**Hand-over note: 10 mm bellows vacuum cup**

The customer makes vacuum components on its own lines. Its users run pick-and-place robots that lift small, lightly oiled parts out of trays. They need a bellows vacuum cup with a 10 mm lip, sold singly as a replacement. Volume is 50,000 a year.

**Work**
- Lift 120 g from a level face at -60 kPa, with the trade's fourfold margin on lip area times vacuum.
- The robot stops at one height, but the parts vary by 3 mm and lie up to 10 degrees off level. The cup must take up both.
- On suction, the cup must raise a 120 g part by at least 2 mm, clear of its tray, before the arm moves.
- One pick a second, two shifts. They want a million picks between changes.

**Surroundings**
- Indoors, 10 to 50 °C, with a film of mineral oil.
- Some parts are sensitive to static. Charge must drain through the cup to the earthed holder, at less than 1 megohm.

**Fit**
- Holders and hollow screws are already in the field and stay as they are. The holder has a flat face 10 mm across with a central M4 x 0.7 thread. The screw has a shoulder 5 mm across and 3 mm long, a 6 mm head and a 2 mm air bore, and is turned with a hex key.
- At most 18 mm from holder face to lip.
- Cups stand side by side, so each has 14 mm across, including when pressed flat.
- At most 1 g per cup, because many hang on one light arm.

**Cost**
- Aim for 0.50 euro ex works. It is a wear part and buyers compare prices.

**Their works**
Turning, milling, a toolroom, plastic and rubber moulding, stamping, assembly and leak testing. Castings, springs, plating, extrusions and raw compounds come from regular suppliers.

## Design

**What the cup has to do**

The lip covers π × 5² = 78.5 mm². At -60 kPa that gives 4.7 N. A 120 g part weighs 1.18 N, so the fourfold margin uses up the whole lip area. The cup must also shorten by 3 mm, lean by 10 degrees, and still have enough suction force to raise a loaded lip by 2 mm. The third demand is the hardest, because the same vacuum has to bend the bellows and carry the part.

**Decisions**

1. **One and a half folds.** The cup has a conical lip, a waist, one ridge, a second waist and a stiff neck.
   - A lip cone alone is only about 1.2 mm high inside, too little for 3 mm. The ridge adds about 2.7 mm of inner opening, 3.9 mm in all.
   - A second ridge would add the spacing of the waists, about 4.8 mm. The 16 mm cup would become 20.8 mm, over the 18 mm limit. So with one ridge, a tall part, which has already pressed the cup in by 3 mm, will not rise by a further 2 mm. Before release the cup needs the second ridge and a neck shorter by 20.8 - 18 = 2.8 mm plus the moulding tolerance, provided that the screw's head, whose height is not given, still fits above the fold. A test must show that the hardest rubber accepted then closes by 3 + 2 = 5 mm under 120 g. The model does not have these changes yet: it still has one ridge and the longer neck.
   - A single wider ridge also loses. At 13 mm free diameter and the same slopes, its outside could unroll to about 17 mm when flat, and there is room for 14.

2. **One piece of rubber, with no metal fitting.** A brass sleeve the size of the neck wall, 9.7 mm outside, 6.6 inside and 7.8 long, would weigh 2.6 g against a limit of 1 g. It would also add a piece and a bonding step, which work against the 0.50 euro aim. The holder and screw already supply the metal, so the rubber serves as its own gasket.

3. **Conductive nitrile, 60 Shore A, at most 200 ohm cm.** Natural rubber swells in mineral oil. Ordinary nitrile stands the oil but does not reliably drain charge. Taking the thinnest hinge section, about 10 mm², over a generous 20 mm path gives 2,000 ohm mm × 20 / 10 = 4 kilohm, before contact resistance.

4. **Clamp the web between the screw's head and the holder.** The holder carries the thread, so the screw must enter through the lip.
   - The throat is 6.3 mm, which passes the 6 mm head with 0.15 mm a side.
   - The head turns in a 6.6 mm pocket. The pocket's 0.3 mm corner radius leaves the seat flat out to 6.0 mm, so the head bears on flat rubber only.
   - The web is 3.4 mm thick and the screw's shoulder 3 mm long. The shoulder stops on the holder after squeezing the web by 0.4 mm, or 12 percent, so the fitter cannot squeeze the web further. I estimate 7 N of seat force when new, more than the 4.7 N of suction; what is left once the rubber has relaxed at 50 °C is to be tested.
   - The hole is 4.2 mm for the thread. Its 1.2 mm land stretches 19 percent over the 5 mm shoulder and seals there. A 4.6 mm bore below it leads the shoulder in, ending in a 45 degree cone.

5. **Bend at three thin rings and keep the flanks thicker.** I assume that the works' presses fill a whole rubber flank reliably only from 0.8 mm. At 0.8 mm throughout, the fold would be too stiff, since bending stiffness goes with the cube of thickness. I therefore thin it from inside at three short rings:

   | Ring | Wall | Stiffness of 0.8 mm by comparison |
   |---|---|---|
   | Upper waist | 0.56 mm | 2.9 times |
   | Crest | 0.6 mm | 2.4 times |
   | Lower waist | 0.48 mm | 4.6 times |

   The waists are rounded to 0.8 and 1.2 mm outside, and the inner corners beside the hinges to 1 mm, to spread the bending over a million picks. The neck wall round the pocket is 1.55 mm and stays practically rigid.

6. **Balance of force on the fold.** The inside diameters of throat and crest, 6.3 and 9.4 mm, average 7.85 mm. That is 48 mm², or 2.9 N at -60 kPa. A 120 g part takes 1.2 N and leaves 1.7 N. I estimate that shutting the fold fully takes 1.9 N, so light parts rise by about 4 mm and a 120 g part by less, about 2.8 mm.

7. **A lip that thins only where it seals.** The outside slopes at 52 degrees and the wall stays 0.8 mm down to the sealing face. That face lies at 20 degrees and tapers the lip to 0.25 mm at the edge. The soft edge follows the surface, while the thicker root keeps the lip from being drawn inward. No mould line crosses the face.

**Moulding a shape that is undercut inside and out**

I choose compression moulding from weighed blanks. Injection would need runners and gates to each 0.7 g cup, and runner rubber cannot be remelted. A mould with 36 impressions makes 50,000 cups in about 1,390 heats. At an assumed 8 minutes each, that is 185 press hours a year.

- Four closed plates are stacked: a cavity plate for the seat, a neck plate, a lip plate, and a base with a cone for each sealing face. Nothing splits sideways, so no upright seam crosses the lip. The second ridge needs a fifth plate, between the two crests. That one has to split sideways, because a closed plate would be trapped between the core's two ridges. Its upright seam would cross the thin middle waist, clear of the lip; how to split 36 impressions, and whether the seam stands a million picks, has still to be worked out.
- The plates part at the lip's edge, on the ridge crest, and 0.1 mm below the neck's rounded top edge. The last two leave rings 0.04 mm proud, clear of both sealing faces.
- The core's 9.4 mm ridge cannot pass the plates' waists, so each core is a captive pin that lifts off its cone. Its joint leaves a ring line inside, above the sealing face.
- To come off, the throat stretches from 6.3 to 9.4 mm, or 49 percent. The lip folds in from 10 to 7.3 mm to leave its plate, and the ridge from 10.6 to 7.7 mm to leave the neck plate, 27 percent each. Warm nitrile allows such strains, but stripping past the captive core is to be tried on one impression first.
- The mould is cut about 2 percent oversize for shrinkage.

**Making list**

| Piece | Count | Material | Process |
|---|---|---|---|
| Cup | 1 | conductive NBR | compression moulded, stripped, flash torn off, washed |

Nothing is bought in for the product except compound. It has no cables or hoses. Air leaves through the screw, whose 2 mm bore is the narrowest point.

**Fitting and replacement**

1. Check the lip and fold for tears and the hole for flash.
2. Push the screw in through the lip, thread first, until its head lies under the web.
3. Turn it into the holder with the hex key through the mouth, until the shoulder stops.
4. Test grip, spring-back on venting, and continuity to earth.

To replace a cup, reverse steps 3 and 2. The screw is used again.

**Check against the brief**

| Target | Verdict |
|---|---|
| 10 mm lip | Met: drawn 10 mm across its edge |
| 120 g at -60 kPa, fourfold by lip area | Met: 4.7 / 1.18 = 4.0 |
| 3 mm height variation | About 3.9 mm of opening; pressing force to be tested |
| 10 degrees of tilt | Needs 10 × tan 10° = 1.8 mm across the lip, and the fold opens 2.7 mm. With 3 mm of pressing as well, one side needs 3 + 0.9 = 3.9 mm, all that there is, with nothing in hand until the second ridge is added; to be tested |
| 120 g raised 2 mm | From first touch: to be tested, estimate 2.8 mm. Missed for every part that presses the cup in by more than 2.8 - 2 = 0.8 mm. After 3 mm of pressing, only about 3.9 - 3 = 0.9 mm of opening is left, and a 120 g part is too heavy to close it, so it does not rise at all |
| A million picks, one a second | To be tested at that rate, including whether the fold closes and reopens in time |
| Oil, 10 to 50 °C | Suits nitrile; swelling in the users' oil to be tested |
| Under 1 megohm | About 4 kilohm in the rubber; contacts to be tested |
| Existing holder and screw | Met in size; seal to be tested |
| 18 mm height | Met: 16 mm with one ridge |
| 14 mm across | Met: 10.7 mm free over the seam; at most about 13.7 mm if the fold's outside unrolled fully flat |
| 1 g | Met: 0.54 cm³ × 1.25 g/cm³ = 0.68 g |
| 0.50 euro | Not costed; one material, no insert and 36 impressions serve it |

Weak spots:

- **Pull-off.** The lip peels before its full area counts. I expect release near 3.4 N, about 2.9 times the rated load.
- **Hardness.** At 65 Shore A the loaded rise falls to about 2.0 mm, with nothing in hand. Batches need a hardness check, which must shut out such rubber: two ridges of it would close by only about 2 × 2.0 = 4 of the 5 mm.
- **Web thickness.** A web 0.2 mm too thin loses half its squeeze, which leaves 3.5 N, less than the suction. Before release the drawing must allow the web to be at most 0.1 mm under its 3.4 mm (7 × 0.3 / 0.4 = 5.3 N), or the web must be made thicker.
- **Upright faces.** The soft hinges let a 60 g part droop by an estimated 11 degrees. The brief asks for level lifting, so I favour stroke.

design.py (build123d, millimetres) builds the pieces and their assembly, and ends with product, the parts list, where each made piece names the folder of its shop programs. Its other words: bodies: what moves as one, the first standing still; order: each copy with the way it comes from, and how far; show: about six seconds of the product at work; stands: false if it is held, hung or bolted down; mounted: what a wall, door or bench holds; part_of: the larger machine; limbs: a latch, tab or flap that bends as part of its piece; carries: the load of its use; yearly: how many are made in a year; spec: the ratings, loads, sizes and flows of such a product; tools: tool points with their payload.

FILE: design.py
"""Bellows vacuum cup, 10 mm, one and a half folds: one moulding of conductive nitrile rubber.

It is sold alone. A hollow M4 screw goes in through the lip and clamps the web to the holder as
its gasket. Air leaves through lip, throat, fold and pocket into the screw; static charge
drains through the rubber the same way. Vacuum closes the fold, and the rubber opens it again.
"""
from math import cos, pi, radians, sin, tan

from build123d import *


MATERIAL = "rubber NBR"  # conductive grade, 60 Shore A, 200 ohm cm at most

# Neck
HEIGHT = 16
NECK_D = 9.7
NECK_H = 7.8
TOP_R = 1
FOOT_R = 0.5
FOOT_ANGLE = 35  # underside of the neck, from level like all slopes

# Fold
RIDGE_D = 10.6
RIDGE_Z = 4.9
CREST_R = 1
FOLD_ANGLE = 45
UPPER_WAIST_R = 0.8
LOWER_WAIST_R = 1.2
WALL = 0.8

# The fold bends at three short ring hinges, 0.5 to 0.6 thick: round the groove, the throat and the pocket
GROOVE_D = 9.4  # inside the crest
GROOVE_R = 0.3
GROOVE_ANGLE = 25
THROAT_D = 6.3  # passes the screw's head, and stretches by just under half to strip off the core
HINGE_BLEND_R = 1

# Lip
LIP_D = 10
LIP_ANGLE = 52
LIP_EDGE = 0.25
SEAL_ANGLE = 20  # the lip thins to its edge only along this sealing face
SEAL_BLEND_R = 1

# Seat for the hollow M4 x 0.7 pad screw, with a shoulder of 5 and a head of 6 across; the thread is the holder's
SCREW_SHOULDER_H = 3
HOLE_D = 4.2
HOLE_LAND = 1.2  # this land seals on the screw's shoulder
HOLE_EDGE_R = 0.1
BORE_D = 4.6  # takes the shoulder, and leads it into the land at 45 degrees
SQUEEZE = 0.4  # presses the seat on with 7 N when the shoulder meets the holder
WEB = SCREW_SHOULDER_H + SQUEEZE
POCKET_D = 6.6  # the screw's head turns clear of the wall and bears on the flat only
POCKET_R = 0.3

# Mould lines round the neck and on the crest
SEAM_R = 0.04
NECK_SEAM_Z = 14.9

# Ratings
STROKE = 4  # fold shut and lip flat, as the working vacuum draws them with light work
RISE = 2.8  # of the rated load at the working vacuum, with the fold's walls on each other
TILT = 15
VACUUM_KPA = 60
SAFETY = 4  # on a level face
LIFT_N = pi * (LIP_D / 2) ** 2 * VACUUM_KPA / 1000 / SAFETY


def crossing(a, a_angle, b, b_angle):
    """Where two cones meet, each given by a point (radius, height) and its slope."""
    a_rise, b_rise = tan(radians(a_angle)), tan(radians(b_angle))
    r = (b[1] - a[1] + a_rise * a[0] - b_rise * b[0]) / (a_rise - b_rise)
    return r, a[1] + a_rise * (r - a[0])


def behind(point, angle):
    """A point of the cone that lies one wall inside the given cone."""
    return point[0] - WALL / sin(radians(angle)), point[1]


def on_cone(point, angle, diameter):
    """Where the cone through this point, with this slope, has the given diameter."""
    return diameter / 2, point[1] + (diameter / 2 - point[0]) * tan(radians(angle))


# Corners of the half section (radius, height) before they are rounded: outside
RIM = (LIP_D / 2, LIP_EDGE * cos(radians(LIP_ANGLE)))
CREST = (RIDGE_D / 2 - CREST_R + CREST_R / sin(radians(FOLD_ANGLE)), RIDGE_Z)
FOOT = (NECK_D / 2, HEIGHT - NECK_H)
SHOULDER = (NECK_D / 2, HEIGHT)
LOWER_WAIST = crossing(CREST, FOLD_ANGLE, RIM, -LIP_ANGLE)
UPPER_WAIST = crossing(CREST, -FOLD_ANGLE, FOOT, FOOT_ANGLE)

# and inside
MOUTH = (HOLE_D / 2, HEIGHT)
LAND_END = (HOLE_D / 2, HEIGHT - HOLE_LAND)
LEAD_IN = (BORE_D / 2, HEIGHT - HOLE_LAND - (BORE_D - HOLE_D) / 2)
HEAD_SEAT = (BORE_D / 2, HEIGHT - WEB)
POCKET_TOP = (POCKET_D / 2, HEIGHT - WEB)
INNER_CREST = behind(CREST, FOLD_ANGLE)
POCKET_MOUTH = on_cone(INNER_CREST, -FOLD_ANGLE, POCKET_D)
GROOVE = (GROOVE_D / 2 - GROOVE_R + GROOVE_R / sin(radians(GROOVE_ANGLE)), RIDGE_Z)
GROOVE_TOP = crossing(INNER_CREST, -FOLD_ANGLE, GROOVE, -GROOVE_ANGLE)
GROOVE_BOTTOM = crossing(INNER_CREST, FOLD_ANGLE, GROOVE, GROOVE_ANGLE)
THROAT_TOP = on_cone(INNER_CREST, FOLD_ANGLE, THROAT_D)
THROAT_BOTTOM = on_cone(behind(RIM, LIP_ANGLE), -LIP_ANGLE, THROAT_D)
SEALING_EDGE = (LIP_D / 2 - LIP_EDGE * sin(radians(LIP_ANGLE)), 0)
SEAL_ROOT = crossing(THROAT_BOTTOM, -LIP_ANGLE, SEALING_EDGE, -SEAL_ANGLE)


def make_cup():
    blends = {
        LOWER_WAIST: LOWER_WAIST_R,
        CREST: CREST_R,
        UPPER_WAIST: UPPER_WAIST_R,
        FOOT: FOOT_R,
        SHOULDER: TOP_R,
        MOUTH: HOLE_EDGE_R,
        POCKET_TOP: POCKET_R,
        POCKET_MOUTH: HINGE_BLEND_R,
        GROOVE_TOP: HINGE_BLEND_R,
        GROOVE: GROOVE_R,
        GROOVE_BOTTOM: HINGE_BLEND_R,
        THROAT_TOP: HINGE_BLEND_R,
        THROAT_BOTTOM: HINGE_BLEND_R,
        SEAL_ROOT: SEAL_BLEND_R,
    }
    with BuildPart() as cup:
        with BuildSketch(Plane.XZ) as section:
            Polygon(RIM, LOWER_WAIST, CREST, UPPER_WAIST, FOOT, SHOULDER,
                    MOUTH, LAND_END, LEAD_IN, HEAD_SEAT, POCKET_TOP, POCKET_MOUTH,
                    GROOVE_TOP, GROOVE, GROOVE_BOTTOM, THROAT_TOP, THROAT_BOTTOM,
                    SEAL_ROOT, SEALING_EDGE, align=None)
            for corner, radius in blends.items():
                fillet(section.vertices().sort_by_distance(corner)[0], radius)
            with Locations((NECK_D / 2, NECK_SEAM_Z), (RIDGE_D / 2, RIDGE_Z)):
                Circle(SEAM_R)
        revolve(axis=Axis.Z)
    return cup.part


if __name__ == "__main__":
    cup = make_cup()
    assembly = Compound(children=[
        Location((0, 0, 0)) * cup,  # Cup-1
    ])

product = {
    "name": "Bellows vacuum cup, 10 mm, conductive nitrile",
    "yearly": 50000,
    "part_of": "vacuum gripper of a pick-and-place robot",
    "pieces": {"Cup": {"folder": "cup", "material": MATERIAL, "finish": "black rubber"}},
    "bodies": {"cup": ["Cup-1"]},
    "limbs": [
        {"name": "Cup-stroke", "of": "Cup-1",
         "box": [[-RIDGE_D, -RIDGE_D, -1], [RIDGE_D, RIDGE_D, LOWER_WAIST[1]]],
         "at": [0, 180 / pi, LOWER_WAIST[1]], "axis": [-1, 0, 0], "range": [0, STROKE]},
        {"name": "Cup-tilt", "of": "Cup-1",
         "box": [[-RIDGE_D, -RIDGE_D, UPPER_WAIST[1]], [RIDGE_D, RIDGE_D, HEIGHT + 1]],
         "at": [-UPPER_WAIST[0], 0, UPPER_WAIST[1]], "axis": [0, 1, 0], "range": [-TILT, TILT]},
    ],
    "order": [{"put": ["Cup-1"]}],
    "show": [
        {"move": {"Cup-tilt": TILT}, "seconds": 1.2},
        {"move": {"Cup-tilt": 0}, "seconds": 1.2},
        {"move": {"Cup-stroke": RISE}, "seconds": 1},
        {"move": {"Cup-stroke": RISE}, "seconds": 1.4},
        {"move": {"Cup-stroke": 0}, "seconds": 1.2},
    ],
    "tools": [{"on": "Cup-1", "at": [0, 0, 0], "payload_kg": round(LIFT_N / 9.81, 2)}],
    "carries": [{"on": ["Cup-1"], "newtons": round(LIFT_N, 2)}],
    "stands": False,
    "mounted": ["Cup-1"],  # by its web, between the screw's head and the holder
    "spec": {
        "size": [RIDGE_D, RIDGE_D, HEIGHT],
        "grams": 0.7,
        "flows": [{"of": "air", "bar": -VACUUM_KPA / 100, "in": [0, 0, 0.5], "out": [0, 0, HEIGHT - 0.5], "bore": 2}],
    },
}
